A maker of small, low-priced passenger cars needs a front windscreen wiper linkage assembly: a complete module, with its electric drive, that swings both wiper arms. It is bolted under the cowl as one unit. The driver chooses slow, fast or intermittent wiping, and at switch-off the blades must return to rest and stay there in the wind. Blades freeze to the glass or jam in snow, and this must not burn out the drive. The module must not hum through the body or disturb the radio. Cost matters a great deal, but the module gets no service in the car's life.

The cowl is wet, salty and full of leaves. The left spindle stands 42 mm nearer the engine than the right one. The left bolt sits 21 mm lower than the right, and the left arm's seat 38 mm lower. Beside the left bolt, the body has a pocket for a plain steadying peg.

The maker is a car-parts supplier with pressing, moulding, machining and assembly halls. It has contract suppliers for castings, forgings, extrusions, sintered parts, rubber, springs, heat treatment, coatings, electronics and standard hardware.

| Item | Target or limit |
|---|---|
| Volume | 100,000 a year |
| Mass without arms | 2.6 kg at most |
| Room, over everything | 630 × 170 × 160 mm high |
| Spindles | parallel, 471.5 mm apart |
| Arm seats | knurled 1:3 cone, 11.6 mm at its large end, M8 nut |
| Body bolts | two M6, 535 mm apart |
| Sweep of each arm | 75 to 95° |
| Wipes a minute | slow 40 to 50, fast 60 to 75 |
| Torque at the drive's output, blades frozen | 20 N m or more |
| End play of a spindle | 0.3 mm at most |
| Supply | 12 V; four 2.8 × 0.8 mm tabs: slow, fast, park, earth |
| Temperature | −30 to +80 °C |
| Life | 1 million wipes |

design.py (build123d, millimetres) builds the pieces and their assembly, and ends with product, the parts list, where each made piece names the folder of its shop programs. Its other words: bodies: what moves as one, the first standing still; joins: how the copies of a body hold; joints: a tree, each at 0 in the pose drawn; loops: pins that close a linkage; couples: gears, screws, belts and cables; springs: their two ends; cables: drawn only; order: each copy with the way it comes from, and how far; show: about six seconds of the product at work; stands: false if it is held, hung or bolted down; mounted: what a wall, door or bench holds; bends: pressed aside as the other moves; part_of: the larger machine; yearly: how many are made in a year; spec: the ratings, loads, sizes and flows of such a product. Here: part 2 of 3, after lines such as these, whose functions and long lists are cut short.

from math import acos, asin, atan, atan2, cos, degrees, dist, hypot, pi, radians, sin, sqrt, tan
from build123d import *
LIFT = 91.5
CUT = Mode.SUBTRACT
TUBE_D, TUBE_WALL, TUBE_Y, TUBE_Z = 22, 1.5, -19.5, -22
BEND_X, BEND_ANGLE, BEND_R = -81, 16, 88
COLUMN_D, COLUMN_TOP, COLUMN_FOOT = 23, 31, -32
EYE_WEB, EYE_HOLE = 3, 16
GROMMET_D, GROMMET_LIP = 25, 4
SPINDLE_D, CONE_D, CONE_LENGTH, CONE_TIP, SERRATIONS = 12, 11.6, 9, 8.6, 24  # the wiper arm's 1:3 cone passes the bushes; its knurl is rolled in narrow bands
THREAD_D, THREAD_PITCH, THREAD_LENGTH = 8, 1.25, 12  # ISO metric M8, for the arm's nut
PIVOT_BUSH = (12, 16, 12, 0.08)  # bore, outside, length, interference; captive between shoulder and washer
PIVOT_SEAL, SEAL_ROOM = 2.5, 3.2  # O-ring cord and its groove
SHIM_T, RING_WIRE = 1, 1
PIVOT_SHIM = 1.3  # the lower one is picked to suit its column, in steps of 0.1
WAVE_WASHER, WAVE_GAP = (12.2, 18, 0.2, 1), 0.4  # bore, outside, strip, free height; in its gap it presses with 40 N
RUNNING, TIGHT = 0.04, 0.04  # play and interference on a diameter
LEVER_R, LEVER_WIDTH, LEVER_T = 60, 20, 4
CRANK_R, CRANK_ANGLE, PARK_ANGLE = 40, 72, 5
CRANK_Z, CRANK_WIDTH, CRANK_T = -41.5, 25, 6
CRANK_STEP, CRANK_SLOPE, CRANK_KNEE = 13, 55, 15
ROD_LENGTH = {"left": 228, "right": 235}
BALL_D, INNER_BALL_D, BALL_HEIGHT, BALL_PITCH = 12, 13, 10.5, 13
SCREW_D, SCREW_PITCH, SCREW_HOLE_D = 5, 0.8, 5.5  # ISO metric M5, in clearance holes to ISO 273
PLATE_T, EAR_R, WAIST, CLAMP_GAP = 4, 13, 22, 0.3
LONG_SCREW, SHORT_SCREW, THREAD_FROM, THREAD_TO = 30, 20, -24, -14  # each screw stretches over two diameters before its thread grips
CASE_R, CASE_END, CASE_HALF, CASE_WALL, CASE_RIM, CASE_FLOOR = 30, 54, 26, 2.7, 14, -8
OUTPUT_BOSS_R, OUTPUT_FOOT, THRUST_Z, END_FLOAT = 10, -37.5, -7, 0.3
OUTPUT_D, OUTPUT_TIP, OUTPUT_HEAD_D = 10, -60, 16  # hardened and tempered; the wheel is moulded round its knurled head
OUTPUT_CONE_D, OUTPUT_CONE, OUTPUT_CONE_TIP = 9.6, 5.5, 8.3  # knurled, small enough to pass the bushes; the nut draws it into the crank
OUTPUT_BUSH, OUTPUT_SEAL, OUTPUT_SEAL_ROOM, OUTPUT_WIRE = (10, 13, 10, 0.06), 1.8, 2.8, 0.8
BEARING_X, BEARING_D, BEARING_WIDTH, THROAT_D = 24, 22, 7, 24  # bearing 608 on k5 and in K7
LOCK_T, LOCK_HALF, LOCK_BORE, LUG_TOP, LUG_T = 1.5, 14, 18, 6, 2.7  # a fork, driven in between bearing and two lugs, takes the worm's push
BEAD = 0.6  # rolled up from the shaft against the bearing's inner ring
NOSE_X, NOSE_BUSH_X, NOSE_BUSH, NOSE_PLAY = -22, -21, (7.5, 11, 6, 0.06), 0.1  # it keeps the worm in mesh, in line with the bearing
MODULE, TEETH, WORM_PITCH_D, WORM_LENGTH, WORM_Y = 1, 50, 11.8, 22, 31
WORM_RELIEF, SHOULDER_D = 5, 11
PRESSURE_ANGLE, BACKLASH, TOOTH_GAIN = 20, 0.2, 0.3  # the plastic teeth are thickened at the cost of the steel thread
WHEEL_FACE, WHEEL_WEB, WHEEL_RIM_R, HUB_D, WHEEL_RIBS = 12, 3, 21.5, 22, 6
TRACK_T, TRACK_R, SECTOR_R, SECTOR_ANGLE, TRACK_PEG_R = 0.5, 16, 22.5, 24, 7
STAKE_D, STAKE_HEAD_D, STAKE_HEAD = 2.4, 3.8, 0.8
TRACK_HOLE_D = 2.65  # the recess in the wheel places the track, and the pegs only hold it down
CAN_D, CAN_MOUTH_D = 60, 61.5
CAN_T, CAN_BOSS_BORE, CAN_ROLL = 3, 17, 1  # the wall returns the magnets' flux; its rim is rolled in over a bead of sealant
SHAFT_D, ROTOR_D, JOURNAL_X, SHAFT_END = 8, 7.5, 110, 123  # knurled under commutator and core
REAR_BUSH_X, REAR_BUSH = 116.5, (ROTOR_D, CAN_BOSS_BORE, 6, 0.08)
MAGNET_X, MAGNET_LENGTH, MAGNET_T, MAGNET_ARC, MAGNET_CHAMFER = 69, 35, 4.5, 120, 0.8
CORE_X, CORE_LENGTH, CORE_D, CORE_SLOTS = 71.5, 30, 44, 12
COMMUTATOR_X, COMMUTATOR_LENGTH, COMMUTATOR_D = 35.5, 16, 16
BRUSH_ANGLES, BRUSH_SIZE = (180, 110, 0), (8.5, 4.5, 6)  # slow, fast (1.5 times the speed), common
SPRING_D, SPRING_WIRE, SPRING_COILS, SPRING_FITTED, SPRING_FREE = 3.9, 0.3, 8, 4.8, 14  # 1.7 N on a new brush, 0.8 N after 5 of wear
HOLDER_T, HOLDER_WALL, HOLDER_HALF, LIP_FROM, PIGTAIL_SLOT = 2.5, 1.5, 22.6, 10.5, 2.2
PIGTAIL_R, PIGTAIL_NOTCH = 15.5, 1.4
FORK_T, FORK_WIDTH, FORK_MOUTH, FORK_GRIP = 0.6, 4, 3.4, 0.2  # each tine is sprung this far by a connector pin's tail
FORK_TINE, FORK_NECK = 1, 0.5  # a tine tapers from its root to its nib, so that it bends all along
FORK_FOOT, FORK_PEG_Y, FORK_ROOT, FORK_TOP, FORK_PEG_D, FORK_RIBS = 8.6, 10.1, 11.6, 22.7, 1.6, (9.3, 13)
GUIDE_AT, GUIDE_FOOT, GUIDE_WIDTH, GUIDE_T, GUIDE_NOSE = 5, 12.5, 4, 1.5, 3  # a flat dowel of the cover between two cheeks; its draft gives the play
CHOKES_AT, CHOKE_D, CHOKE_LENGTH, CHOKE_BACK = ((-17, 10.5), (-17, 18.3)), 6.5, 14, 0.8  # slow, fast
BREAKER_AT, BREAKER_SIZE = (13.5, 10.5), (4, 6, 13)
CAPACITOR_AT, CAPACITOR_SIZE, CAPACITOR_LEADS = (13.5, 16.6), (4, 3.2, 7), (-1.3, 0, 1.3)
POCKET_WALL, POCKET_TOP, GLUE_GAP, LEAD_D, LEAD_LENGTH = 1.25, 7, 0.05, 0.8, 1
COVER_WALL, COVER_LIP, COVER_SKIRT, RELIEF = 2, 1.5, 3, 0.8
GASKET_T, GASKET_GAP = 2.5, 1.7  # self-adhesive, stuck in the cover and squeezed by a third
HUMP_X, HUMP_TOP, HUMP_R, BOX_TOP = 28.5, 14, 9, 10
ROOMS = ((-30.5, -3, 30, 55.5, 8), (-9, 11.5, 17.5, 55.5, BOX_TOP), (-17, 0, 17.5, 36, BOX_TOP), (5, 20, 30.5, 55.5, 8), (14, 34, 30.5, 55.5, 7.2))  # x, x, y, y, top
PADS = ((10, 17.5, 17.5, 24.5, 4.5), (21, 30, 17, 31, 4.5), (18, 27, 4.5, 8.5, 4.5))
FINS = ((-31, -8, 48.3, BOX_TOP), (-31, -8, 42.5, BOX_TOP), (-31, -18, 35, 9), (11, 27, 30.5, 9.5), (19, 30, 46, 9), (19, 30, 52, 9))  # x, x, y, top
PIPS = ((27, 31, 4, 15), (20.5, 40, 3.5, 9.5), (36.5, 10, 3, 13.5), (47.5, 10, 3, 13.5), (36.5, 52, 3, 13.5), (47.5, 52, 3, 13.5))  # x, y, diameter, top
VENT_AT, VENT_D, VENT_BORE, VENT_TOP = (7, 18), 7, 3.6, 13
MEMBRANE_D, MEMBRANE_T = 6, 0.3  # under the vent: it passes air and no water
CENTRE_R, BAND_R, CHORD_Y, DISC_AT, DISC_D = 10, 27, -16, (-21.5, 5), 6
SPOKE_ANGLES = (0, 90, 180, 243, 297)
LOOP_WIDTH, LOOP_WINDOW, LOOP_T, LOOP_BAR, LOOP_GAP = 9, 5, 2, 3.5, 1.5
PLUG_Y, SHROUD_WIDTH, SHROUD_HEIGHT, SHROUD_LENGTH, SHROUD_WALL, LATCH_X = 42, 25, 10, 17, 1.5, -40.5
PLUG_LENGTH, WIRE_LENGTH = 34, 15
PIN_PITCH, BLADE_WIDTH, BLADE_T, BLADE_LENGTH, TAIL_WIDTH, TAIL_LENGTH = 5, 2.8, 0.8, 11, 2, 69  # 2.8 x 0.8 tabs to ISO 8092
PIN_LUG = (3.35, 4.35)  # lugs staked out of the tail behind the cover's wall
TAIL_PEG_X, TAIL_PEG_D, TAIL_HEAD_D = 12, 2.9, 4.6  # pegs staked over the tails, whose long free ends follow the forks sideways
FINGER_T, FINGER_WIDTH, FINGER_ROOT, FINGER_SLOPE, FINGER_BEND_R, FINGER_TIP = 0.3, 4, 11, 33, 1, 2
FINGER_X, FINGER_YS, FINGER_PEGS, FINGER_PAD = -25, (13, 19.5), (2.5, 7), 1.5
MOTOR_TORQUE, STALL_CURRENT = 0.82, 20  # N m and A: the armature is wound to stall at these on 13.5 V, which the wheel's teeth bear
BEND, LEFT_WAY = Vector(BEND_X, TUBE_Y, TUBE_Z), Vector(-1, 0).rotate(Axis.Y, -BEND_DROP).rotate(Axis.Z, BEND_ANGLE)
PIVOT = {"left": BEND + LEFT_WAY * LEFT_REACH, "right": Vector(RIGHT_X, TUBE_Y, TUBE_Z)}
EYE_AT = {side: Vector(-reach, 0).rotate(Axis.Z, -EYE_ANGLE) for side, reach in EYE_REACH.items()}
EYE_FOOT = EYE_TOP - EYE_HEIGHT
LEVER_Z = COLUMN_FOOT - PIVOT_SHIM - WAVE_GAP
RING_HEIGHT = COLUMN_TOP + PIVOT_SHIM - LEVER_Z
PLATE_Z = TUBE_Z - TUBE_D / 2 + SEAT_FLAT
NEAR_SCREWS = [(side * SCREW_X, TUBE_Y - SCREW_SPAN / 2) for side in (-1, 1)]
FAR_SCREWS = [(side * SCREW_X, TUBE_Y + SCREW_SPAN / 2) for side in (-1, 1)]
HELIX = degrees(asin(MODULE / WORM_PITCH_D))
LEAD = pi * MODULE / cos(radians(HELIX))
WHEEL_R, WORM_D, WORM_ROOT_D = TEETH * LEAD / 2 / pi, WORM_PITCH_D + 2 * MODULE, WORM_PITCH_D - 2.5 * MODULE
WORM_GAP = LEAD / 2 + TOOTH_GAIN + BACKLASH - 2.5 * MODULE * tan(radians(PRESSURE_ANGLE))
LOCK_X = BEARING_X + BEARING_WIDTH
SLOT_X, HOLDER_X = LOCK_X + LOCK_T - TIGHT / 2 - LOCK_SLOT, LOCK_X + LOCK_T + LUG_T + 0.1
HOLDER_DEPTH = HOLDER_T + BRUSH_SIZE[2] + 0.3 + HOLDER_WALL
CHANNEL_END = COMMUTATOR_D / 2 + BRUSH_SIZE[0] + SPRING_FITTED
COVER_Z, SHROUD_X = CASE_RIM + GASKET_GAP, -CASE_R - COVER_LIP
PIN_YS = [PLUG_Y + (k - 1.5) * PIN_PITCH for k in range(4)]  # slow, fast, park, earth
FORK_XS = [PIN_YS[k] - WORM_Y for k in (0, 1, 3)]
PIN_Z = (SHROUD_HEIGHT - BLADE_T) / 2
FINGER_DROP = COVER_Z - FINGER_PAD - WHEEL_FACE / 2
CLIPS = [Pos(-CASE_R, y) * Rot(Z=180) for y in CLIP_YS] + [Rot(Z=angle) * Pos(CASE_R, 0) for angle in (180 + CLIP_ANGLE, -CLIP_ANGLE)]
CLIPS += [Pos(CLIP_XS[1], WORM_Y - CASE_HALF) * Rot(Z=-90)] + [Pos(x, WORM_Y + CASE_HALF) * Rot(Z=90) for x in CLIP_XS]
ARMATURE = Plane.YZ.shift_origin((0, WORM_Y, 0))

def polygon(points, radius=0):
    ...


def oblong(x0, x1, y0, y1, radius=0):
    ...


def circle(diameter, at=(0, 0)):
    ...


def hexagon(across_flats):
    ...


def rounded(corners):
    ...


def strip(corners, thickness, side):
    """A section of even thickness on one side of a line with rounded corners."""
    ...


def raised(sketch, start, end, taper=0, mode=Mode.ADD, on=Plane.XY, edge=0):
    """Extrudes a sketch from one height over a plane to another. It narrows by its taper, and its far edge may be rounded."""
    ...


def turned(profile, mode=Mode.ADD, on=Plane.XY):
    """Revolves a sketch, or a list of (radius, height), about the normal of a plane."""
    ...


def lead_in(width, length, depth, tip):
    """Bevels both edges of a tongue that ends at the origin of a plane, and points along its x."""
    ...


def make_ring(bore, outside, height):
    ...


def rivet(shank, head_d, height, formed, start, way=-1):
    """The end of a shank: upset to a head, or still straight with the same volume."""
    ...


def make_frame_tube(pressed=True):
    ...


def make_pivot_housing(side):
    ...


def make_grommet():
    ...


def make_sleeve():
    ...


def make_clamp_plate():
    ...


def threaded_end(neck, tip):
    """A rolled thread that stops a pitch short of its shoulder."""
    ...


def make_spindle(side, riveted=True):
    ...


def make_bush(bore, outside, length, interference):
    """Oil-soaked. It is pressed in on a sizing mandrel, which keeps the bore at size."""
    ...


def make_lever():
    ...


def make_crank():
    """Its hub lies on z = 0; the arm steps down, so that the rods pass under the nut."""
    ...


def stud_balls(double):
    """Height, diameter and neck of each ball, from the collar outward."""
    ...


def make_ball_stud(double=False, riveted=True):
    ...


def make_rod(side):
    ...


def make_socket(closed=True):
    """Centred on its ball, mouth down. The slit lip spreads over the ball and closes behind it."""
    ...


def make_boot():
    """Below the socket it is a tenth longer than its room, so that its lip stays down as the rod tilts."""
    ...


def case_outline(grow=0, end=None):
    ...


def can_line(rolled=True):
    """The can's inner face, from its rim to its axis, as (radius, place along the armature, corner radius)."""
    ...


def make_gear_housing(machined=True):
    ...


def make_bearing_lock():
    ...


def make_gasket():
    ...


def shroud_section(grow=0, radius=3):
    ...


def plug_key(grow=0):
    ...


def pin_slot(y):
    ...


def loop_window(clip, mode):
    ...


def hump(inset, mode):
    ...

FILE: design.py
def make_cover(staked=True):
    top, end = COVER_WALL + RELIEF, CASE_END - 0.3
    with BuildPart() as cover:
        raised(case_outline(COVER_LIP, end), -COVER_SKIRT, COVER_WALL)
        raised(case_outline(0.2, end + 3), -COVER_SKIRT, 0, mode=CUT)
        lip = circle(2 * (CASE_R - CASE_WALL - 0.3)) - circle(2 * (CASE_R - CASE_WALL - 1.6))
        raised(lip & oblong(-CASE_R, CASE_R, -CASE_R, 0), 0, -COVER_SKIRT)  # the gasket lies between skirt and lip
        # rim band, centre disc and ribs over the wheel
        with BuildSketch() as relief:
            for angle in SPOKE_ANGLES:
                add(Rot(Z=angle) * oblong(0, BAND_R + 1, -0.6, 0.6))
            with Locations((0, CHORD_Y)):
                Rectangle(2 * sqrt((BAND_R + 1) ** 2 - CHORD_Y ** 2), 1.2)
            add([circle(2 * CENTRE_R), circle(DISC_D, DISC_AT)])
            add((case_outline(COVER_LIP) - circle(2 * BAND_R)) & oblong(-40, 40, -40, 0))
            Polygon((SHROUD_X, 0), (-BAND_R, 0), (-22.5, 2), (-22.5, 8), (-16.5, 18), (-16.5, 31), (SHROUD_X, 31), align=None)
            Polygon((9, 0), (HUMP_X + 1, 0), (HUMP_X + 1, 12.5), (18.5, 12.5), (12, 9), (12, 4), (9, 4), align=None)
        extrude(amount=top)
        # rooms for the conductors, the suppressors and the brushes
        for *box, height in ROOMS + PADS:
            raised(oblong(*box, 1.2), 0, height, 1.5, edge=0.6)
        hump(0, Mode.ADD)
        for x0, x1, y, height in FINS:
            raised(oblong(x0, x1, y - 0.8, y + 0.8), COVER_WALL, height, 1)
        for x, y, diameter, height in PIPS:
            raised(circle(diameter, (x, y)), COVER_WALL, height, 1, edge=0.5)
        raised(circle(1.8, PIPS[0][:2]), PIPS[0][3], PIPS[0][3] - 3, 1, CUT)
        raised(circle(VENT_D, VENT_AT), COVER_WALL, VENT_TOP, 1)
        # connector shroud, with the barb for the plug's latch and the key
        raised(shroud_section(), SHROUD_X - SHROUD_LENGTH, SHROUD_X + 2, on=Plane.YZ)
        raised(polygon([(LATCH_X, 0), (LATCH_X, 0.8), (LATCH_X - 1, 0.8), (LATCH_X - 4, 0)]), -2, 2, on=Plane.XZ.shift_origin((0, 0, SHROUD_HEIGHT)).offset(-PLUG_Y))
        raised(shroud_section(-SHROUD_WALL), SHROUD_X - SHROUD_LENGTH, SHROUD_X, 0.7, CUT, Plane.YZ)
        raised(plug_key(), SHROUD_X, SHROUD_X - SHROUD_LENGTH, 0.6, on=Plane.YZ)
        for x0, x1, y0, y1, height in ROOMS:
            raised(oblong(x0 + 2.2, x1 - 2.2, y0 + 2.2, y1 - 2.2, 0.5), 0, height - 1.8, 1.5, CUT)
        for x0, x1, y0, y1, height in PADS:
            raised(oblong(x0 + 1.4, x1 - 2.5, y0 + 1.4, y1 - 1.4), 0, height - 1.8, 0, CUT)
        hump(2.4, CUT)
        raised(circle(VENT_D - 0.3, VENT_AT), BOX_TOP - 1.5, 0, 1)  # the membrane's seat
        raised(circle(VENT_BORE, VENT_AT), VENT_TOP, 0, 2, CUT)
        for y in PIN_YS:
            raised(pin_slot(y), SHROUD_X, SHROUD_X + 5, mode=CUT, on=Plane.YZ)
        raised(oblong(TAIL_PEG_X - 2, TAIL_PEG_X + 2, PIN_YS[0] - 1, PIN_YS[-1] + 1), PIN_Z + BLADE_T, PIN_Z + BLADE_T + 1)  # backs the tails at their pegs
        with Locations(*[(TAIL_PEG_X, y + PIN_PITCH / 2) for y in PIN_YS[:-1]]):
            raised(circle(TAIL_PEG_D), PIN_Z + BLADE_T, PIN_Z)
            rivet(circle(TAIL_PEG_D), TAIL_HEAD_D, STAKE_HEAD, staked, PIN_Z)
        # the dowel lines the cover up with the brush holder before the tails reach the forks
        dowel, tip = (HOLDER_X + (HOLDER_T + POCKET_TOP) / 2, WORM_Y + GUIDE_AT), GUIDE_FOOT - COVER_Z
        raised(Pos(*dowel) * oblong(-GUIDE_T / 2, GUIDE_T / 2, -GUIDE_WIDTH / 2, GUIDE_WIDTH / 2), HUMP_TOP - COVER_WALL, tip, 0.5)
        lead_in(GUIDE_WIDTH, GUIDE_NOSE, GUIDE_T, Plane((*dowel, tip), (0, 0, -1), (1, 0, 0)))
        # loops that snap over the housing's barbs
        for clip in CLIPS:
            at, inner = Plane(clip), LOOP_GAP
            raised(oblong(0.6, inner + LOOP_T, -LOOP_WIDTH / 2, LOOP_WIDTH / 2), 0, COVER_WALL, on=at)
            raised(oblong(inner, inner + LOOP_T, -LOOP_WIDTH / 2, LOOP_WIDTH / 2), 0, -COVER_Z - LOOP_BAR, 0.6, on=at)
            loop_window(clip, CUT)
        # pads and pegs for the park fingers
        for y in FINGER_YS:
            raised(oblong(FINGER_X, FINGER_X + FINGER_ROOT - 1, y - FINGER_WIDTH / 2, y + FINGER_WIDTH / 2), 0.5, -FINGER_PAD)
            for x in FINGER_PEGS:
                with Locations((FINGER_X + x, y)):
                    raised(circle(STAKE_D), -FINGER_PAD, -FINGER_PAD - FINGER_T)
                    rivet(circle(STAKE_D), STAKE_HEAD_D, STAKE_HEAD, staked, -FINGER_PAD - FINGER_T)
    return cover.part


def pin_corners():
    """A connector pin about the shoulder that seats on the shroud's floor, as (x, y, corner radius)."""
    half = [(TAIL_LENGTH, TAIL_WIDTH / 2 + 0.02, 0.4), (0, TAIL_WIDTH / 2 + 0.02, 0), (0, BLADE_WIDTH / 2, 0), (1.5 - BLADE_LENGTH, BLADE_WIDTH / 2, 0.4), (-BLADE_LENGTH, 0.8, 0.4)]
    return half + [(x, -y, r) for x, y, r in reversed(half)]


def make_pin(staked=True):
    with BuildPart() as pin:
        extrude(rounded(pin_corners()), BLADE_T)
        if staked:
            raised(oblong(*PIN_LUG, -BLADE_WIDTH / 2, BLADE_WIDTH / 2), 0, BLADE_T)
    return pin.part


def finger_line():
    """The middle of a park finger's strip, from its root to its turned-up tip."""
    slope, r = radians(FINGER_SLOPE), FINGER_BEND_R + FINGER_T / 2
    drop = FINGER_DROP - FINGER_T + r * (1 / cos(slope) - 1)
    knee = (FINGER_ROOT + drop / tan(slope), -FINGER_T / 2 - drop)
    return [(0, -FINGER_T / 2), (FINGER_ROOT, -FINGER_T / 2), knee, (knee[0] + FINGER_TIP * cos(slope), knee[1] + FINGER_TIP * sin(slope))]


def make_finger():
    corners = [(*point, FINGER_BEND_R + FINGER_T / 2) for point in finger_line()]
    with BuildPart() as finger:
        for side in (Side.LEFT, Side.RIGHT):
            raised(strip(corners, FINGER_T / 2, side), -FINGER_WIDTH / 2, FINGER_WIDTH / 2, on=Plane.XZ)
        with Locations(*[(x, 0) for x in FINGER_PEGS]):
            Hole(STAKE_D / 2)
    return finger.part


def track_outline(grow=0):
    """The earth disc, and the sector that meets the park finger when the crank stands at PARK_ANGLE."""
    half = SECTOR_R * sin(radians(SECTOR_ANGLE / 2)) + grow
    return Rot(Z=90 - PARK_ANGLE) * (circle(2 * (TRACK_R + grow)) + oblong(0, SECTOR_R + grow, -half, half, 1))


def make_track():
    with BuildPart() as track:
        extrude(track_outline(), TRACK_T)
        with PolarLocations(TRACK_PEG_R, 3):
            Hole(TRACK_HOLE_D / 2)
    return track.part

def tooth_outline():
    """Involute teeth, one of them centred on +x."""
    pressure = radians(PRESSURE_ANGLE)
    base, radii = WHEEL_R * cos(pressure), (WHEEL_R - 1.25 * MODULE, WHEEL_R, WHEEL_R + MODULE)
    half = [degrees((LEAD / 2 + TOOTH_GAIN) / 2 / WHEEL_R + tan(pressure) - pressure - tan(acos(base / r)) + acos(base / r)) for r in radii]
    flank = lambda k, way: [Vector(r, 0).rotate(Axis.Z, k * 360 / TEETH + way * a) for r, a in zip(radii, half)]
    with BuildSketch() as sketch:
        with BuildLine():
            for k in range(TEETH):
                rise, fall = flank(k, -1), flank(k, 1)
                ThreePointArc(*rise)
                Line(rise[2], fall[2])
                ThreePointArc(*fall[::-1])
                Line(fall[0], flank(k + 1, -1)[0])
        make_face()
    return sketch.sketch


def make_wheel(hobbed=True, staked=True):
    top, twist = WHEEL_FACE / 2, degrees(WHEEL_FACE / 2 * tan(radians(HELIX)) / WHEEL_R)
    with BuildPart() as wheel:
        if hobbed:
            teeth = tooth_outline()
            loft([Pos(Z=way * top) * Rot(Z=way * twist) * teeth for way in (-1, 1)], ruled=True)
        else:
            raised(circle(2 * (WHEEL_R + MODULE) + 0.2), top, -top, 0.6)
        pockets = circle(2 * WHEEL_RIM_R) - circle(HUB_D) - [Rot(Z=k * 360 / WHEEL_RIBS + 30) * oblong(0, WHEEL_R, -1, 1) for k in range(WHEEL_RIBS)]
        for pocket in pockets.faces():
            raised(pocket, -top, top - WHEEL_WEB, 1, CUT)
        raised(circle(HUB_D - 1), -top, THRUST_Z + END_FLOAT)
        add(make_output_shaft(), mode=CUT)
        raised(track_outline(0.1), top - TRACK_T, top, mode=CUT)
        with PolarLocations(TRACK_PEG_R, 3):
            raised(circle(STAKE_D), top - TRACK_T, top)
            rivet(circle(STAKE_D), STAKE_HEAD_D, STAKE_HEAD, staked, top, 1)
    return wheel.part


def make_output_shaft():
    r, ring, neck, head = (OUTPUT_D - RUNNING) / 2, OUTPUT_FOOT - SHIM_T, CRANK_Z - OUTPUT_CONE, THRUST_Z + 2
    groove = (OUTPUT_D - OUTPUT_WIRE) / 2
    with BuildPart() as shaft:
        turned([(0, head), (r, head), (r, ring), (groove, ring), (groove, ring - OUTPUT_WIRE - 0.1), (r, ring - OUTPUT_WIRE - 0.1), (r, CRANK_Z + 1),
                (OUTPUT_CONE_D / 2, CRANK_Z), (OUTPUT_CONE_TIP / 2, neck), *threaded_end(neck, OUTPUT_TIP)])
        raised(circle(OUTPUT_HEAD_D), head, WHEEL_FACE / 2 - WHEEL_WEB)
    return shaft.part


# ---------------------------------------------------------------- motor, each piece along z
def make_can(rolled=True):
    with BuildPart() as can:
        turned(strip(can_line(rolled), CAN_T, Side.RIGHT))
    return can.part


def make_armature_shaft(rolled=True):
    tip, crest, root, shoulder = -WORM_LENGTH / 2, WORM_D / 2, WORM_ROOT_D / 2, SHOULDER_D / 2
    nose, seat, rotor, journal = (NOSE_BUSH[0] - NOSE_PLAY) / 2, SHAFT_D / 2, (ROTOR_D + TIGHT) / 2, (ROTOR_D - RUNNING) / 2
    bead = [(seat, LOCK_X), (seat + BEAD, LOCK_X), (seat + BEAD, LOCK_X + BEAD), (seat - 0.5, LOCK_X + 2 * BEAD), (seat, LOCK_X + 5 * BEAD)] if rolled else []
    with BuildPart() as shaft:
        turned([(0, NOSE_X), (nose - 0.5, NOSE_X), (nose, NOSE_X + 0.5), (nose, tip), (crest - 0.5, tip), (crest, tip + 0.5), (crest, -tip),
                (root, -tip), (root, WORM_RELIEF - tip), (shoulder, WORM_RELIEF - tip), (shoulder, BEARING_X), (seat, BEARING_X), *bead,
                (seat, COMMUTATOR_X), (rotor, COMMUTATOR_X), (rotor, JOURNAL_X),
                (journal, JOURNAL_X), (journal, SHAFT_END - 0.5), (journal - 0.5, SHAFT_END), (0, SHAFT_END)])
        wide = WORM_GAP / 2 + (crest + 0.1 - root) * tan(radians(PRESSURE_ANGLE))
        with BuildPart(mode=Mode.PRIVATE) as turn:
            with BuildLine():
                Helix(LEAD, LEAD, root)
            with BuildSketch(Plane.XZ):
                Polygon((root + 0.01, -WORM_GAP / 2), (crest + 0.1, -wide), (crest + 0.1, wide), (root + 0.01, WORM_GAP / 2), align=None)
            sweep(is_frenet=True)
        for k in range(-4, 4):
            add(Pos(Z=k * LEAD) * turn.part, mode=CUT)
    return shaft.part


def make_magnet():
    outer = CAN_D - 2 * CAN_T - 0.1
    with BuildPart() as magnet:
        revolve(Plane.XZ * oblong(outer / 2 - MAGNET_T, outer / 2, 0, MAGNET_LENGTH), revolution_arc=MAGNET_ARC)
        chamfer(magnet.edges().filter_by(GeomType.CIRCLE).sort_by(SortBy.RADIUS)[-2:], MAGNET_CHAMFER)  # leads it into the can
    return magnet.part


def make_core():
    start, end, r, bore = COMMUTATOR_X + COMMUTATOR_LENGTH, CORE_X + CORE_LENGTH, CORE_D / 2, ROTOR_D / 2
    with BuildPart() as core:
        raised(circle(CORE_D) - circle(2 * bore), CORE_X, end)
        with PolarLocations(r, CORE_SLOTS):
            raised(oblong(-3, 1, -1.2, 1.2), CORE_X, end, mode=CUT)
        turned(rounded([(bore, start, 0), (7, start, 0), (7, CORE_X - 9, 0), (r - 4, CORE_X - 8, 5), (r - 4, end + 8, 5), (bore, end + 8, 0)]))
    return core.part


def make_commutator():
    with BuildPart() as commutator:
        add(make_ring(ROTOR_D, COMMUTATOR_D, COMMUTATOR_LENGTH))
        with PolarLocations(COMMUTATOR_D / 2, CORE_SLOTS, 15):
            raised(oblong(-0.8, 1, -0.25, 0.25), 0, COMMUTATOR_LENGTH, mode=CUT)
    return commutator.part


def make_brush():
    length, width, height = BRUSH_SIZE
    with BuildPart() as brush:
        raised(oblong(0, length, -width / 2, width / 2), 0, height)
    return brush.part


def lip_windows(mode):
    """The rooms under a channel's two lips, which are cored from behind."""
    for side in (1, -1):
        ys = sorted((side * (PIGTAIL_SLOT / 2 - 0.25), side * (BRUSH_SIZE[1] / 2 + 0.3)))
        raised(oblong(LIP_FROM - 0.25, CHANNEL_END + 0.1, *ys), 0, HOLDER_DEPTH - HOLDER_WALL, 0.7, mode)


def slab(size, place=(0, 0), grow=0):
    """The section of the breaker or the capacitor."""
    x, y = size[0] / 2 + grow, size[1] / 2 + grow
    return Pos(*place) * oblong(-x, x, -y, y, 1 + grow)


def make_brush_holder(staked=True):
    """A plate that straddles the commutator. Each brush and spring runs under two lips, between which the pigtail follows its wear.
    Hooked into a notch of one lip, the pigtail holds its brush clear of the commutator until the holder is in."""
    inner, lane, top = COMMUTATOR_D / 2 + 0.6, BRUSH_SIZE[1] / 2 + 0.2, COVER_Z + HUMP_TOP - COVER_WALL - 0.1
    shelf, shoulder, notch = COVER_Z + PIN_Z - 0.3, CHOKES_AT[1][1] + CHOKE_D / 2 + 2, PIGTAIL_R + 0.5
    with BuildPart() as holder:
        with BuildSketch():
            add(rounded([(HOLDER_HALF, CASE_FLOOR, 1), (HOLDER_HALF, shelf, 1), (0, shelf, 1), (0, top, 1), (-12, top, 1), (-12, shoulder, 1),
                         (-HOLDER_HALF, shoulder, 4), (-HOLDER_HALF, CASE_FLOOR, 1)]))
            Circle(inner, mode=CUT)
            add(oblong(-inner, inner, CASE_FLOOR, 0), mode=CUT)
        extrude(amount=HOLDER_T)
        with Locations(*[Rot(Z=angle) for angle in BRUSH_ANGLES]):
            raised(oblong(inner + 0.2, HOLDER_HALF, -lane - HOLDER_WALL, lane + HOLDER_WALL), HOLDER_T, HOLDER_DEPTH, 0.7)
            raised(oblong(inner - 1, LIP_FROM, -lane, lane), HOLDER_DEPTH, HOLDER_T, 0.7, CUT)
            raised(oblong(inner, CHANNEL_END + 0.1, -PIGTAIL_SLOT / 2, PIGTAIL_SLOT / 2), HOLDER_DEPTH, HOLDER_T, 0.7, CUT)
            raised(oblong(notch - PIGTAIL_NOTCH / 2, notch + PIGTAIL_NOTCH / 2, 0, lane - 0.1), HOLDER_DEPTH, HOLDER_DEPTH - HOLDER_WALL, mode=CUT)
            lip_windows(CUT)
        # pockets in which the chokes, the breaker and the capacitor are glued
        for place in CHOKES_AT:
            raised(circle(CHOKE_D + 2 * POCKET_WALL + 0.2, place), HOLDER_T, POCKET_TOP, 0.7)
        raised(slab(BREAKER_SIZE, BREAKER_AT, POCKET_WALL) + slab(CAPACITOR_SIZE, CAPACITOR_AT, POCKET_WALL), HOLDER_T, POCKET_TOP, 0.7)
        for hole in [circle(CHOKE_D + 2 * GLUE_GAP, place) for place in CHOKES_AT] + [slab(BREAKER_SIZE, BREAKER_AT, GLUE_GAP), slab(CAPACITOR_SIZE, CAPACITOR_AT, GLUE_GAP)]:
            raised(hole, 0, POCKET_TOP, mode=CUT)
        # cheeks for the cover's dowel
        for x in (GUIDE_AT - GUIDE_WIDTH / 2 - HOLDER_WALL, GUIDE_AT + GUIDE_WIDTH / 2):
            raised(oblong(x, x + HOLDER_WALL, GUIDE_FOOT, shelf), HOLDER_T, POCKET_TOP, 0.7)
        # on its back: ribs and a peg for each fork, and a post that keeps the bearing lock down
        for x in {x + side * PIN_PITCH / 2 for x in FORK_XS for side in (1, -1)}:
            half = (PIN_PITCH - FORK_WIDTH) / 2 - 0.05
            raised(oblong(x - half, x + half, *FORK_RIBS), 0, -FORK_T)
        with Locations(*[(x, FORK_PEG_Y) for x in FORK_XS]):
            raised(circle(FORK_PEG_D), 0, -FORK_T)
            rivet(circle(FORK_PEG_D), FORK_PEG_D + 1.2, 0.6, staked, -FORK_T)
        raised(oblong(-2, 0, CASE_RIM + 0.1, CASE_RIM + 4), 0, LOCK_X - HOLDER_X, 1)
    return holder.part


def fork_corners():
    """A contact fork, as (x, y, corner radius). A connector pin's tail slides in between its tines as the cover is closed."""
    outer, nib, level = FORK_WIDTH / 2, TAIL_WIDTH / 2 + 0.02 - FORK_GRIP, COVER_Z + PIN_Z + BLADE_T / 2
    half = [(outer, FORK_FOOT, 1), (outer, FORK_TOP, 0.15), (FORK_MOUTH / 2, FORK_TOP, 0.15), (nib, level + 0.6, 0.5), (nib, level - 0.6, 0.5),
            (outer - FORK_NECK, level - 1.4, 0.5), (outer - FORK_TINE, FORK_ROOT, 1)]
    return half + [(-x, y, r) for x, y, r in reversed(half)]


def make_fork():
    with BuildPart() as fork:
        extrude(rounded(fork_corners()) - circle(FORK_PEG_D, (0, FORK_PEG_Y)), FORK_T, dir=(0, 0, 1))
    return fork.part


# ---------------------------------------------------------------- bought parts
def make_o_ring(bore, cord):
    with BuildPart() as ring:
        Torus((bore + cord) / 2, cord / 2)
    return ring.part


def make_snap_ring(shaft, wire):
    with BuildPart() as ring:
        revolve(Plane.XZ * circle(wire, (shaft / 2, wire / 2)), revolution_arc=335)
    return ring.part


def make_screw(length):
    r, head, height = SCREW_D / 2, 4.75, 2.75
    with BuildPart() as screw:
        turned(rounded([(0, -length, 0), (r - 0.6, -length, 0), (r, 0.6 - length, 0), (r, 0, 0), (head, 0, 0), (head, 0.8, 0), (3, height, 2), (0, height, 0)]))
        raised(hexagon(3), 1, height, mode=CUT)
    return screw.part


def make_nut():
    with BuildPart() as nut:
        raised(hexagon(13) - circle(THREAD_D), 0, 6.8)
        raised(circle(12.2) - circle(THREAD_D), 6.8, 9.2, edge=0.9)
    return nut.part


def make_suppressor(section, length, back=(0,), front=(0,)):
    """A choke, breaker or capacitor, with the stubs of its leads."""
    with BuildPart() as part:
        raised(section, 0, length)
        for places, start, end in ((back, 0, -LEAD_LENGTH), (front, length, length + LEAD_LENGTH)):
            for x in places:
                raised(circle(LEAD_D, (x, 0)), start, end)
    return part.part


def make_plug():
    """The harness plug, in the cover's coordinates."""
    face, back, tail, roof = SHROUD_X, SHROUD_X - 23, SHROUD_X - PLUG_LENGTH, SHROUD_HEIGHT + 4.5
    with BuildPart() as plug:
        raised(shroud_section(4.5, 1), back, face, on=Plane.YZ)
        raised(shroud_section(5, 1), face - 2.5, face, on=Plane.YZ)
        entry = oblong(PLUG_Y - 12.5, PLUG_Y + 12.5, -2.5, SHROUD_HEIGHT + 2.5, 6)
        raised(entry, tail + 2, back, on=Plane.YZ)
        raised(entry, tail + 2, tail, 30, on=Plane.YZ)
        raised(offset(entry, 0.7, mode=Mode.PRIVATE), tail + 2, tail + 3.5, on=Plane.YZ)
        raised(oblong(back + 6, back + 11, PLUG_Y - SHROUD_WIDTH, PLUG_Y - SHROUD_WIDTH / 2 - 3), -5, 2, mode=CUT)
        raised(oblong(back - 1, face - 2, PLUG_Y - 8, PLUG_Y + 8, 0.5), roof - 1, roof + 1.5)  # latch and its thumb bar
        raised(oblong(back + 0.5, back + 5, PLUG_Y - 6.5, PLUG_Y + 6.5), roof - 1, roof + 2, mode=CUT)
        raised(oblong(LATCH_X - 4.4, LATCH_X + 0.1, PLUG_Y - 2.3, PLUG_Y + 2.3), SHROUD_HEIGHT, roof + 2, mode=CUT)
        raised(oblong(LATCH_X - 3.6, LATCH_X - 1.2, PLUG_Y + 6, PLUG_Y + 6.8), roof, roof + 2, mode=CUT)
        raised(shroud_section(0.2) - shroud_section(-SHROUD_WALL - 0.4) + plug_key(0.2), face - SHROUD_LENGTH - 0.2, face, mode=CUT, on=Plane.YZ)
        for y in PIN_YS:
            raised(oblong(y - 1.5, y + 1.5, PIN_Z, PIN_Z + BLADE_T), face - BLADE_LENGTH - 1, face, mode=CUT, on=Plane.YZ)
    return plug.part


# ---------------------------------------------------------------- where everything stands
def at(x=0, y=0, z=0):
    return Pos(x, y, z + LIFT)


def lever_place(side, crank_ball, ball_height):
    """Where its rod puts a lever."""
    pivot = at(*PIVOT[side]) * Pos(Z=LEVER_Z)
    x, y, z = crank_ball.position - pivot.position
    span = hypot(x, y)
    opening = acos((span ** 2 + LEVER_R ** 2 + (z - ball_height) ** 2 - ROD_LENGTH[side] ** 2) / (2 * span * LEVER_R))
    return pivot * Rot(Z=degrees(atan2(y, x) + (opening if side == "left" else -opening)))


def rod_place(start, end):
    along = end.position - start.position
    return Location(Plane(start.position, along, along.cross(Vector(0, 0, 1)).cross(along)))


FLIP = Rot(X=180)
motor, output, lid = at() * ARMATURE.location, at() * Rot(Z=CRANK_ANGLE), at(z=COVER_Z)
pivots = [at(*PIVOT["left"]) * Rot(Z=BEND_ANGLE), at(*PIVOT["right"])]
eyes = [pivot * Pos(sign * eye.X, eye.Y, EYE_FOOT + EYE_WEB + GROMMET_LIP) for pivot, eye, sign in zip(pivots, EYE_AT.values(), (1, -1))]
crank_stud = output * Pos(CRANK_R, 0, CRANK_Z - CRANK_T - CRANK_STEP) * FLIP
crank_balls = [crank_stud * Pos(Z=height) for height, _, _ in stud_balls(True)]
levers = [lever_place("left", crank_balls[0], BALL_HEIGHT), lever_place("right", crank_balls[1], -LEVER_T - BALL_HEIGHT)]
studs = [levers[0] * Pos(LEVER_R, 0), levers[1] * Pos(LEVER_R, 0, -LEVER_T) * FLIP]
lever_balls = [stud * Pos(Z=BALL_HEIGHT) for stud in studs]
rods = [rod_place(*ends) for ends in zip(crank_balls, lever_balls)]
sockets = [rods[0] * Pos(X=ROD_LENGTH["left"]), rods[1] * FLIP, rods[1] * Pos(X=ROD_LENGTH["right"]) * FLIP, rods[0] * FLIP]
brushes = [motor * Rot(Z=angle) * Pos(COMMUTATOR_D / 2, 0, HOLDER_X + HOLDER_T + 0.15) for angle in BRUSH_ANGLES]
springs = [brush * Pos(BRUSH_SIZE[0], 0, BRUSH_SIZE[2] / 2) * Rot(Y=90) for brush in brushes]
holder = motor * Pos(Z=HOLDER_X)
chokes = [holder * Pos(*place, -CHOKE_BACK) for place in CHOKES_AT]
fingers = [lid * Pos(FINGER_X, y, -FINGER_PAD) for y in FINGER_YS]

if __name__ == "__main__":
    pivot_bush, output_bush, shim = make_bush(*PIVOT_BUSH), make_bush(*OUTPUT_BUSH), make_ring(SPINDLE_D + 0.1, 18, PIVOT_SHIM)
    grommet, sleeve, lever, stud, socket, boot = make_grommet(), make_sleeve(), make_lever(), make_ball_stud(), make_socket(), make_boot()
    pin, finger, magnet, brush, fork = make_pin(), make_finger(), make_magnet(), make_brush(), make_fork()
    choke = make_suppressor(circle(CHOKE_D), CHOKE_LENGTH)
    spring = make_ring(SPRING_D - 2 * SPRING_WIRE, SPRING_D, SPRING_FITTED)  # the coil's envelope
    wave_washer = make_ring(*WAVE_WASHER[:2], WAVE_GAP)  # the envelope of its three waves as fitted
    assembly = Compound(children=[
        at(*BEND) * make_frame_tube(),  # Frame tube-1
        pivots[0] * make_pivot_housing("left"),  # Left pivot housing-1
        pivots[1] * make_pivot_housing("right"),  # Right pivot housing-1
        *[eye * Pos(Z=-2 * GROMMET_LIP - EYE_WEB) * grommet for eye in eyes],  # Grommet
        *[eye * sleeve for eye in eyes],  # Sleeve
        *[pivot * Pos(Z=z) * pivot_bush for pivot in pivots for z in (COLUMN_FOOT, COLUMN_TOP - SEAL_ROOM - PIVOT_BUSH[2])],  # Pivot bush
        *[pivot * Pos(Z=COLUMN_TOP - SEAL_ROOM / 2) * make_o_ring(SPINDLE_D, PIVOT_SEAL) for pivot in pivots],  # Pivot seal

        *[pivot * Pos(Z=z) * shim for pivot in pivots for z in (COLUMN_FOOT - PIVOT_SHIM, COLUMN_TOP)],  # Pivot washer
        *[place * wave_washer for place in levers],  # Wave washer
        *[place * Pos(Z=RING_HEIGHT) * make_snap_ring(SPINDLE_D, RING_WIRE) for place in levers],  # Spindle ring
        levers[0] * make_spindle("left"),  # Left spindle-1
        levers[1] * make_spindle("right"),  # Right spindle-1
        *[place * Pos(Z=-LEVER_T) * lever for place in levers],  # Lever
        *[place * stud for place in studs],  # Ball stud
        rods[0] * make_rod("left"),  # Left rod-1
        rods[1] * make_rod("right"),  # Right rod-1
        *[place * socket for place in sockets[:3]],  # Socket
        sockets[3] * make_socket(closed=False),  # Open socket-1
        *[place * boot for place in sockets],  # Boot
        output * Pos(Z=CRANK_Z - CRANK_T) * make_crank(),  # Crank-1
        crank_stud * make_ball_stud(double=True),  # Crank stud-1
        output * Pos(Z=CRANK_Z - CRANK_T) * FLIP * make_ring(8.4, 16, 1.6),  # Crank washer-1
        output * Pos(Z=CRANK_Z - CRANK_T - 1.6) * FLIP * make_nut(),  # Crank nut-1
        at(0, TUBE_Y, PLATE_Z - PLATE_T) * make_clamp_plate(),  # Clamp plate-1
        *[at(*place, PLATE_Z - PLATE_T) * FLIP * make_screw(LONG_SCREW) for place in NEAR_SCREWS],  # Long screw
        *[at(*place, PLATE_Z - PLATE_T) * FLIP * make_screw(SHORT_SCREW) for place in FAR_SCREWS],  # Short screw
        at() * make_gear_housing(),  # Gear housing-1
        *[at(z=z) * output_bush for z in (OUTPUT_FOOT + OUTPUT_SEAL_ROOM, THRUST_Z - OUTPUT_BUSH[2])],  # Output bush
        at(z=OUTPUT_FOOT + OUTPUT_SEAL_ROOM / 2) * make_o_ring(OUTPUT_D, OUTPUT_SEAL),  # Output seal-1
        at(z=OUTPUT_FOOT - SHIM_T) * make_ring(OUTPUT_D + 0.1, 16, SHIM_T),  # Output washer-1
        output * Pos(Z=OUTPUT_FOOT - SHIM_T - OUTPUT_WIRE) * make_snap_ring(OUTPUT_D, OUTPUT_WIRE),  # Output ring-1
        output * make_output_shaft(),  # Output shaft-1
        output * make_wheel(),  # Worm wheel-1
        output * Pos(Z=WHEEL_FACE / 2 - TRACK_T) * make_track(),  # Park track-1
        lid * Pos(Z=-GASKET_T) * make_gasket(),  # Gasket-1
        lid * make_cover(),  # Cover-1
        *[lid * Pos(SHROUD_X, y, PIN_Z) * pin for y in PIN_YS],  # Connector pin
        *[place * finger for place in fingers],  # Park finger
        lid * Pos(*VENT_AT, -MEMBRANE_T / 2) * Cylinder(MEMBRANE_D / 2, MEMBRANE_T),  # Vent membrane-1
        lid * make_plug(),  # Harness plug-1
        motor * make_can(),  # Can-1
        *[motor * Rot(Z=angle - MAGNET_ARC / 2) * Pos(Z=MAGNET_X) * magnet for angle in (90, 270)],  # Magnet
        motor * Pos(Z=REAR_BUSH_X) * make_bush(*REAR_BUSH),  # Rear bush-1
        motor * Pos(Z=BEARING_X) * make_ring(12.6, BEARING_D, BEARING_WIDTH),  # Bearing outer ring-1
        motor * Pos(Z=BEARING_X) * make_ring(SHAFT_D, 12.5, BEARING_WIDTH),  # Bearing inner ring-1
        motor * Pos(Z=LOCK_X) * make_bearing_lock(),  # Bearing lock-1
        motor * Pos(Z=NOSE_BUSH_X) * make_bush(*NOSE_BUSH),  # Nose bush-1
        motor * make_armature_shaft(),  # Armature shaft-1
        motor * make_core(),  # Wound core-1
        motor * Pos(Z=COMMUTATOR_X) * make_commutator(),  # Commutator-1
        holder * make_brush_holder(),  # Brush holder-1
        *[holder * Pos(x, 0, -FORK_T) * fork for x in FORK_XS],  # Contact fork
        *[place * choke for place in chokes],  # Choke
        holder * Pos(*BREAKER_AT) * make_suppressor(slab(BREAKER_SIZE), BREAKER_SIZE[2]),  # Breaker-1
        holder * Pos(*CAPACITOR_AT) * make_suppressor(slab(CAPACITOR_SIZE), CAPACITOR_SIZE[2], CAPACITOR_LEADS, ()),  # Capacitor-1
        *[place * brush for place in brushes],  # Brush
        *[place * spring for place in springs],  # Brush spring
    ])


def point(place, x=0, y=0, z=0):
    return [round(v, 3) for v in (place * Pos(x, y, z)).position]


def way(place, x=0, y=0, z=0):
    return [round(v, 5) for v in (place * Pos(x, y, z)).position - place.position]


def copies(name, *numbers):
    return [f"{name}-{n}" for n in numbers]


def made(name, material, finish, **more):
    return {name: {"folder": name.lower().replace(" ", "_"), "material": material, "finish": finish, **more}}


def bought(name, sold_as, material, finish, **more):
    return {name: {"bought": sold_as, "material": material, "finish": finish, **more}}


def put(names, side=None, travel=30, **more):
    return {"put": [names] if isinstance(names, str) else names, **({"from": side, "travel": travel} if side else {}), **more}


def lead(colour, *through, d=1.2):
    return {"d": d, "finish": colour + " plastic", "through": [["frame", place, direction] for place, direction in through]}


def wire(colour, place, *route):
    points = [Vector(point(place, *corner)) for corner in route]
    return lead(colour, *[(list(here), list(after - before)) for before, here, after in zip(points[:1] + points, points, points[1:] + points[-1:])], d=1)


def holder_wires():
    """Fork, choke, brush for each speed; common brush, breaker, earth fork; the capacitor's three leads; and earth to the case."""
    feet, roots = ([(x + aside, y, -FORK_T) for x in FORK_XS] for aside, y in ((-1.4, FORK_FOOT + 0.5), (1.4, FORK_ROOT - 0.3)))
    backs = [(*place, -CHOKE_BACK - LEAD_LENGTH) for place in CHOKES_AT] + [(*BREAKER_AT, -LEAD_LENGTH)]
    fronts = [(x, y, z + length + 2 * LEAD_LENGTH) for (x, y, z), length in zip(backs, (CHOKE_LENGTH, CHOKE_LENGTH, BREAKER_SIZE[2]))]
    pigtails = [Vector(PIGTAIL_R, 0, HOLDER_T + BRUSH_SIZE[2]).rotate(Axis.Z, angle) for angle in BRUSH_ANGLES]
    legs = [(CAPACITOR_AT[0] + CAPACITOR_LEADS[k], CAPACITOR_AT[1], -LEAD_LENGTH) for k in (1, 0, 2)]
    colours, clear, lock = ("black", "green", "brown"), -2, LOCK_X + LOCK_T / 2 - HOLDER_X
    return [*[wire(colour, holder, foot, (foot[0] - 2.5, FORK_FOOT + rise, clear), *over, back)
              for colour, foot, rise, over, back in zip(colours, feet, (0.7, 3, 0.7), ([], [(-6, FORK_FOOT + 3, clear)], []), backs)],
            *[wire(colour, holder, front, pigtail + (0, 1.5, 4), pigtail) for colour, front, pigtail in zip(colours, fronts, pigtails)],
            *[wire(colour, holder, leg, ((leg[0] + root[0]) / 2, leg[1], clear), root) for colour, leg, root in zip(colours, legs, roots)],
            wire("brown", holder, feet[2], (LOCK_HALF + 2, CASE_RIM, lock), (LOCK_HALF - 2, CASE_RIM + 1.5, lock), (LOCK_HALF - 5, CASE_RIM, lock))]


def finger_lead(k):
    """From the earth pin or the park pin, under the other tails, to a finger."""
    x, y = SHROUD_X + 8 + 2 * k, PIN_YS[3 - k]
    return wire("brown", lid, (x, y, PIN_Z), (x, y - 4, 1), (x, WORM_Y, -2), (x + 3, FINGER_YS[k] + 5, -4.5), (FINGER_X + FINGER_ROOT - 1.2, FINGER_YS[k], -FINGER_PAD - FINGER_T))


def pivot_steps(n, side):
    return [{"group": f"{side} lever", "steps": [put(f"Lever-{n}"), put(f"{side} spindle-1", UP), put(f"Ball stud-{n}", UP if n == 1 else DOWN),
                                                 put(f"Wave washer-{n}", UP, 130), put(f"Pivot washer-{2 * n - 1}", UP, 130)]},
            put(f"@{side} lever", DOWN, 130), put(f"Pivot seal-{n}", UP, 60), put(f"Pivot washer-{2 * n}", UP, 60), put(f"Spindle ring-{n}", UP, 60)]


def rod_steps(side, place, ends):
    return {"group": f"{side} rod", "steps": [put(f"{side} rod-1"), *[put(socket, way(place, z=-sign), 15) for socket, _, sign in ends],
                                              *[put(boot, way(place, z=sign), 15) for _, boot, sign in ends]]}


UP, DOWN, EAST, WEST = [0, 0, 1], [0, 0, -1], [1, 0, 0], [-1, 0, 0]
ZINC, BLACK, GREY = "zinc steel", "#2f2d30 plastic", "#57545a plastic"
ROD_ENDS = {"Left": [("Socket-1", "Boot-1", -1), ("Open socket-1", "Boot-4", 1)], "Right": [("Socket-2", "Boot-2", 1), ("Socket-3", "Boot-3", 1)]}

product = {
    "name": "Front windscreen wiper module",
    "yearly": 100000,
    "pieces": {
        **made("Frame tube", "galvanised steel DX51D", ZINC, set=True),
        **made("Left pivot housing", "PA6-GF30", BLACK), **made("Right pivot housing", "PA6-GF30", BLACK),
        **made("Grommet", "rubber EPDM", "black rubber"), **made("Sleeve", "cold-heading steel C10C", ZINC),
        **made("Pivot bush", "sintered bronze", "bronze"), **made("Output bush", "sintered bronze", "bronze"),
        **made("Rear bush", "sintered bronze", "bronze"), **made("Nose bush", "sintered bronze", "bronze"),
        **made("Left spindle", "bolt steel 23MnB4", ZINC, set=True), **made("Right spindle", "bolt steel 23MnB4", ZINC, set=True),
        **made("Lever", "high-strength steel S550MC", ZINC), **made("Crank", "high-strength steel S550MC", ZINC), **made("Clamp plate", "structural steel S355", ZINC),
        **made("Ball stud", "bolt steel 23MnB4", ZINC, set=True), **made("Crank stud", "bolt steel 23MnB4", ZINC, set=True),
        **made("Left rod", "galvanised steel DX51D", ZINC), **made("Right rod", "galvanised steel DX51D", ZINC),
        **made("Socket", "acetal (POM)", GREY), **made("Open socket", "acetal (POM)", GREY), **made("Boot", "rubber CR", "black rubber"),
        **made("Gear housing", "aluminium A380", "aluminium"), **made("Gasket", "foam", "black rubber"),  # closed-cell nitrile foam
        **made("Cover", "PA6-GF30", GREY, set=True), **made("Worm wheel", "acetal (POM)", "white plastic", set=True),
        **made("Output shaft", "bolt steel 23MnB4", ZINC, threads=[{"male": True, "d": THREAD_D, "pitch": THREAD_PITCH, "from": [0, 0, CRANK_Z - OUTPUT_CONE - THREAD_PITCH], "to": [0, 0, OUTPUT_TIP]}]),
        **made("Park track", "brass C260", "brass"), **made("Park finger", "phosphor bronze", "bronze", flexible=True), **made("Connector pin", "brass C260", "tin", set=True),
        **made("Can", "steel DC01", ZINC, set=True), **made("Armature shaft", "bolt steel 23MnB4", "steel", set=True), **made("Bearing lock", "spring steel", "steel"),
        **made("Brush holder", "PBT-GF30 V0", BLACK, set=True), **made("Brush spring", "stainless steel 304", "stainless steel"),
        **made("Contact fork", "phosphor bronze", "tin", flexible=True),
        "Long screw": {"bought": f"ISO7380 M{SCREW_D}x{LONG_SCREW}", "finish": ZINC}, "Short screw": {"bought": f"ISO7380 M{SCREW_D}x{SHORT_SCREW}", "finish": ZINC},
        "Crank nut": {"bought": "ISO7040 M8", "finish": ZINC}, "Crank washer": {"bought": "ISO7089 M8", "finish": ZINC},
        **bought("Wave washer", "three-wave spring washer {} x {} x {}, {} high when free".format(*WAVE_WASHER), "stainless spring steel", "stainless steel", grams=0.2),
        "Pivot seal": {"bought": f"ORING {SPINDLE_D}x{PIVOT_SEAL}"}, "Output seal": {"bought": f"ORING {OUTPUT_D}x{OUTPUT_SEAL}"},
        "Bearing outer ring": {"bought": "BEARING 608"}, "Bearing inner ring": {"bought": "BEARING 608"},
        **bought("Pivot washer", f"shim ring DIN 988 12 x 18 x {PIVOT_SHIM}", "stainless steel", "stainless steel"),
        **bought("Output washer", "shim ring DIN 988 10 x 16 x 1", "stainless steel", "stainless steel"),
        **bought("Spindle ring", "round-wire retaining clip DIN 7993 A12", "stainless spring steel", "stainless steel", flexible=True),
        **bought("Output ring", "round-wire retaining clip DIN 7993 A10", "stainless spring steel", "stainless steel", flexible=True),
        **bought("Magnet", f"ferrite Y30H-2 arc magnet R{CAN_D / 2 - CAN_T:g} x {MAGNET_T} x {MAGNET_LENGTH}", "ferrite", "dark grey paint", grams=40),
        **bought("Wound core", f"wound 12-slot armature core, 44 x 30, 12 V 50 W, stalls at {STALL_CURRENT} A and {MOTOR_TORQUE} N m", "steel", "copper", grams=400),
        **bought("Commutator", "12-bar commutator 16 x 7.5 x 16", "copper", "copper", grams=14),
        **bought("Brush", "copper-graphite brush 4.5 x 6 x 8.5 with pigtail", "copper graphite", "dark grey paint", grams=1),
        **bought("Choke", "rod-core suppression choke 2 uH 10 A", "copper", "copper", grams=2),
        **bought("Breaker", "self-resetting bimetal breaker 12 V 7 A", "brass", "nickel", grams=1.5),
        **bought("Capacitor", "three-lead ceramic suppression capacitor 2 x 100 nF 50 V", "ceramic", "#c8862c plastic", grams=0.3),
        **bought("Vent membrane", f"weldable ePTFE vent disc {MEMBRANE_D} x {MEMBRANE_T}", "PTFE", "white plastic", grams=0.01),
        **bought("Harness plug", "sealed 4-way harness plug for 2.8 mm tabs", "PA6", BLACK, grams=15),
    },
    "bodies": {
        "frame": ["Frame tube-1"],
        "armature": ["Armature shaft-1", "Wound core-1", "Commutator-1", "Bearing inner ring-1"],
        "crank": ["Output shaft-1", "Worm wheel-1", "Park track-1", "Output ring-1", "Crank-1", "Crank stud-1", "Crank washer-1", "Crank nut-1"],
        "left lever": ["Left spindle-1", "Lever-1", "Ball stud-1", "Spindle ring-1"],
        "right lever": ["Right spindle-1", "Lever-2", "Ball stud-2", "Spindle ring-2"],
        "left rod": ["Left rod-1", "Socket-1", "Open socket-1", "Boot-1", "Boot-4"],
        "right rod": ["Right rod-1", "Socket-2", "Socket-3", "Boot-2", "Boot-3"],
    },
    "joins": [
        *[[f"{side} pivot housing-1", other, how] for n, side in enumerate(("Left", "Right"), 1)
          for other, how in (("Frame tube-1", "crimp"), (f"Grommet-{n}", "snap"), (f"Pivot bush-{2 * n - 1}", "press"), (f"Pivot bush-{2 * n}", "press"))],
        *[join for n, side in enumerate(("Left", "Right"), 1) for join in (
            [f"Sleeve-{n}", f"Grommet-{n}", "press"], [f"{side} spindle-1", f"Lever-{n}", "stake"], [f"Ball stud-{n}", f"Lever-{n}", "stake"],
            [f"Spindle ring-{n}", f"{side} spindle-1", "snap"])],
        *[join for side, ends in ROD_ENDS.items() for socket, boot, _ in ends for join in ([socket, f"{side} rod-1", "overmould"], [boot, socket, "press"])],
        ["Crank stud-1", "Crank-1", "stake"], ["Output ring-1", "Output shaft-1", "snap"], ["Worm wheel-1", "Output shaft-1", "overmould"],
        ["Worm wheel-1", "Park track-1", "stake"], ["Clamp plate-1", "Frame tube-1", "clamp"],
        *[[name, "Gear housing-1", "press"] for name in ("Output bush-1", "Output bush-2", "Nose bush-1", "Bearing outer ring-1")],
        ["Can-1", "Gear housing-1", "crimp"], ["Rear bush-1", "Can-1", "press"], *[[name, "Can-1", "glue"] for name in copies("Magnet", 1, 2)],
        *[[name, "Armature shaft-1", "press"] for name in ("Bearing inner ring-1", "Commutator-1", "Wound core-1")],
        ["Wound core-1", "Commutator-1", "solder"],  # the coils are wound on the shaft and their ends fused to the bars' hooks
        ["Cover-1", "Gear housing-1", "snap"], ["Harness plug-1", "Cover-1", "snap"],
        *[[name, "Cover-1", "stake"] for name in copies("Connector pin", 1, 2, 3, 4)], *[["Cover-1", name, "stake"] for name in copies("Park finger", 1, 2)],
        ["Gasket-1", "Cover-1", "glue"], ["Vent membrane-1", "Cover-1", "weld"],
        *[[name, "Brush holder-1", "glue"] for name in ("Choke-1", "Choke-2", "Breaker-1", "Capacitor-1")],
        *[join for n, pin in enumerate((1, 2, 4), 1) for join in (["Brush holder-1", f"Contact fork-{n}", "stake"], [f"Contact fork-{n}", f"Connector pin-{pin}", "clamp"])],
    ],
    "joints": [
        {"name": "motor", "type": "hinge", "on": "frame", "moves": "armature", "at": point(motor, z=BEARING_X), "axis": EAST},
        {"name": "crank", "type": "hinge", "on": "frame", "moves": "crank", "at": point(output), "axis": UP},
        {"name": "left spindle", "type": "hinge", "on": "frame", "moves": "left lever", "at": point(pivots[0]), "axis": UP},
        {"name": "right spindle", "type": "hinge", "on": "frame", "moves": "right lever", "at": point(pivots[1]), "axis": UP},
        # The rods ride on balls at both ends; their idle roll about their own length is left out
        {"name": "left rod", "type": "hinge", "on": "crank", "moves": "left rod", "at": point(crank_balls[0]), "axis": UP},
        {"name": "right rod", "type": "hinge", "on": "crank", "moves": "right rod", "at": point(crank_balls[1]), "axis": UP},
    ],
    "loops": [{"type": "ball", "between": [f"{side} rod", f"{side} lever"], "at": point(ball), "axis": UP} for side, ball in zip(("left", "right"), lever_balls)],
    # The linkage's dead centre holds the parked blades. Running, the worm pushes its shoulder on the bearing, and the wheel down on its hub.
    "couples": [{"follows": "crank", "drive": "motor", "ratio": 1 / TEETH, "between": ["Worm wheel-1", "Armature shaft-1"]}],
    "bends": [["Boot-1", "Lever-1"], ["Boot-2", "Open socket-1"], ["Boot-3", "Lever-2"], ["Boot-4", "Crank-1"]],
    "springs": [{"copy": f"Brush spring-{n}", "from": ["frame", point(place)], "to": ["frame", point(place, z=SPRING_FITTED)]} for n, place in enumerate(springs, 1)],
    "cables": [
        *holder_wires(), finger_lead(0), finger_lead(1),
        *[lead(colour, (point(lid, SHROUD_X - PLUG_LENGTH, y, SHROUD_HEIGHT / 2), WEST), (point(lid, SHROUD_X - PLUG_LENGTH - WIRE_LENGTH, PLUG_Y + (y - PLUG_Y) / 4, 4), [-1, (PLUG_Y - y) / 12, 0]), d=2.2)
          for y, colour in zip(PIN_YS, ("grey", "#e8e6b0", "#8fc98f", "black"))],
    ],
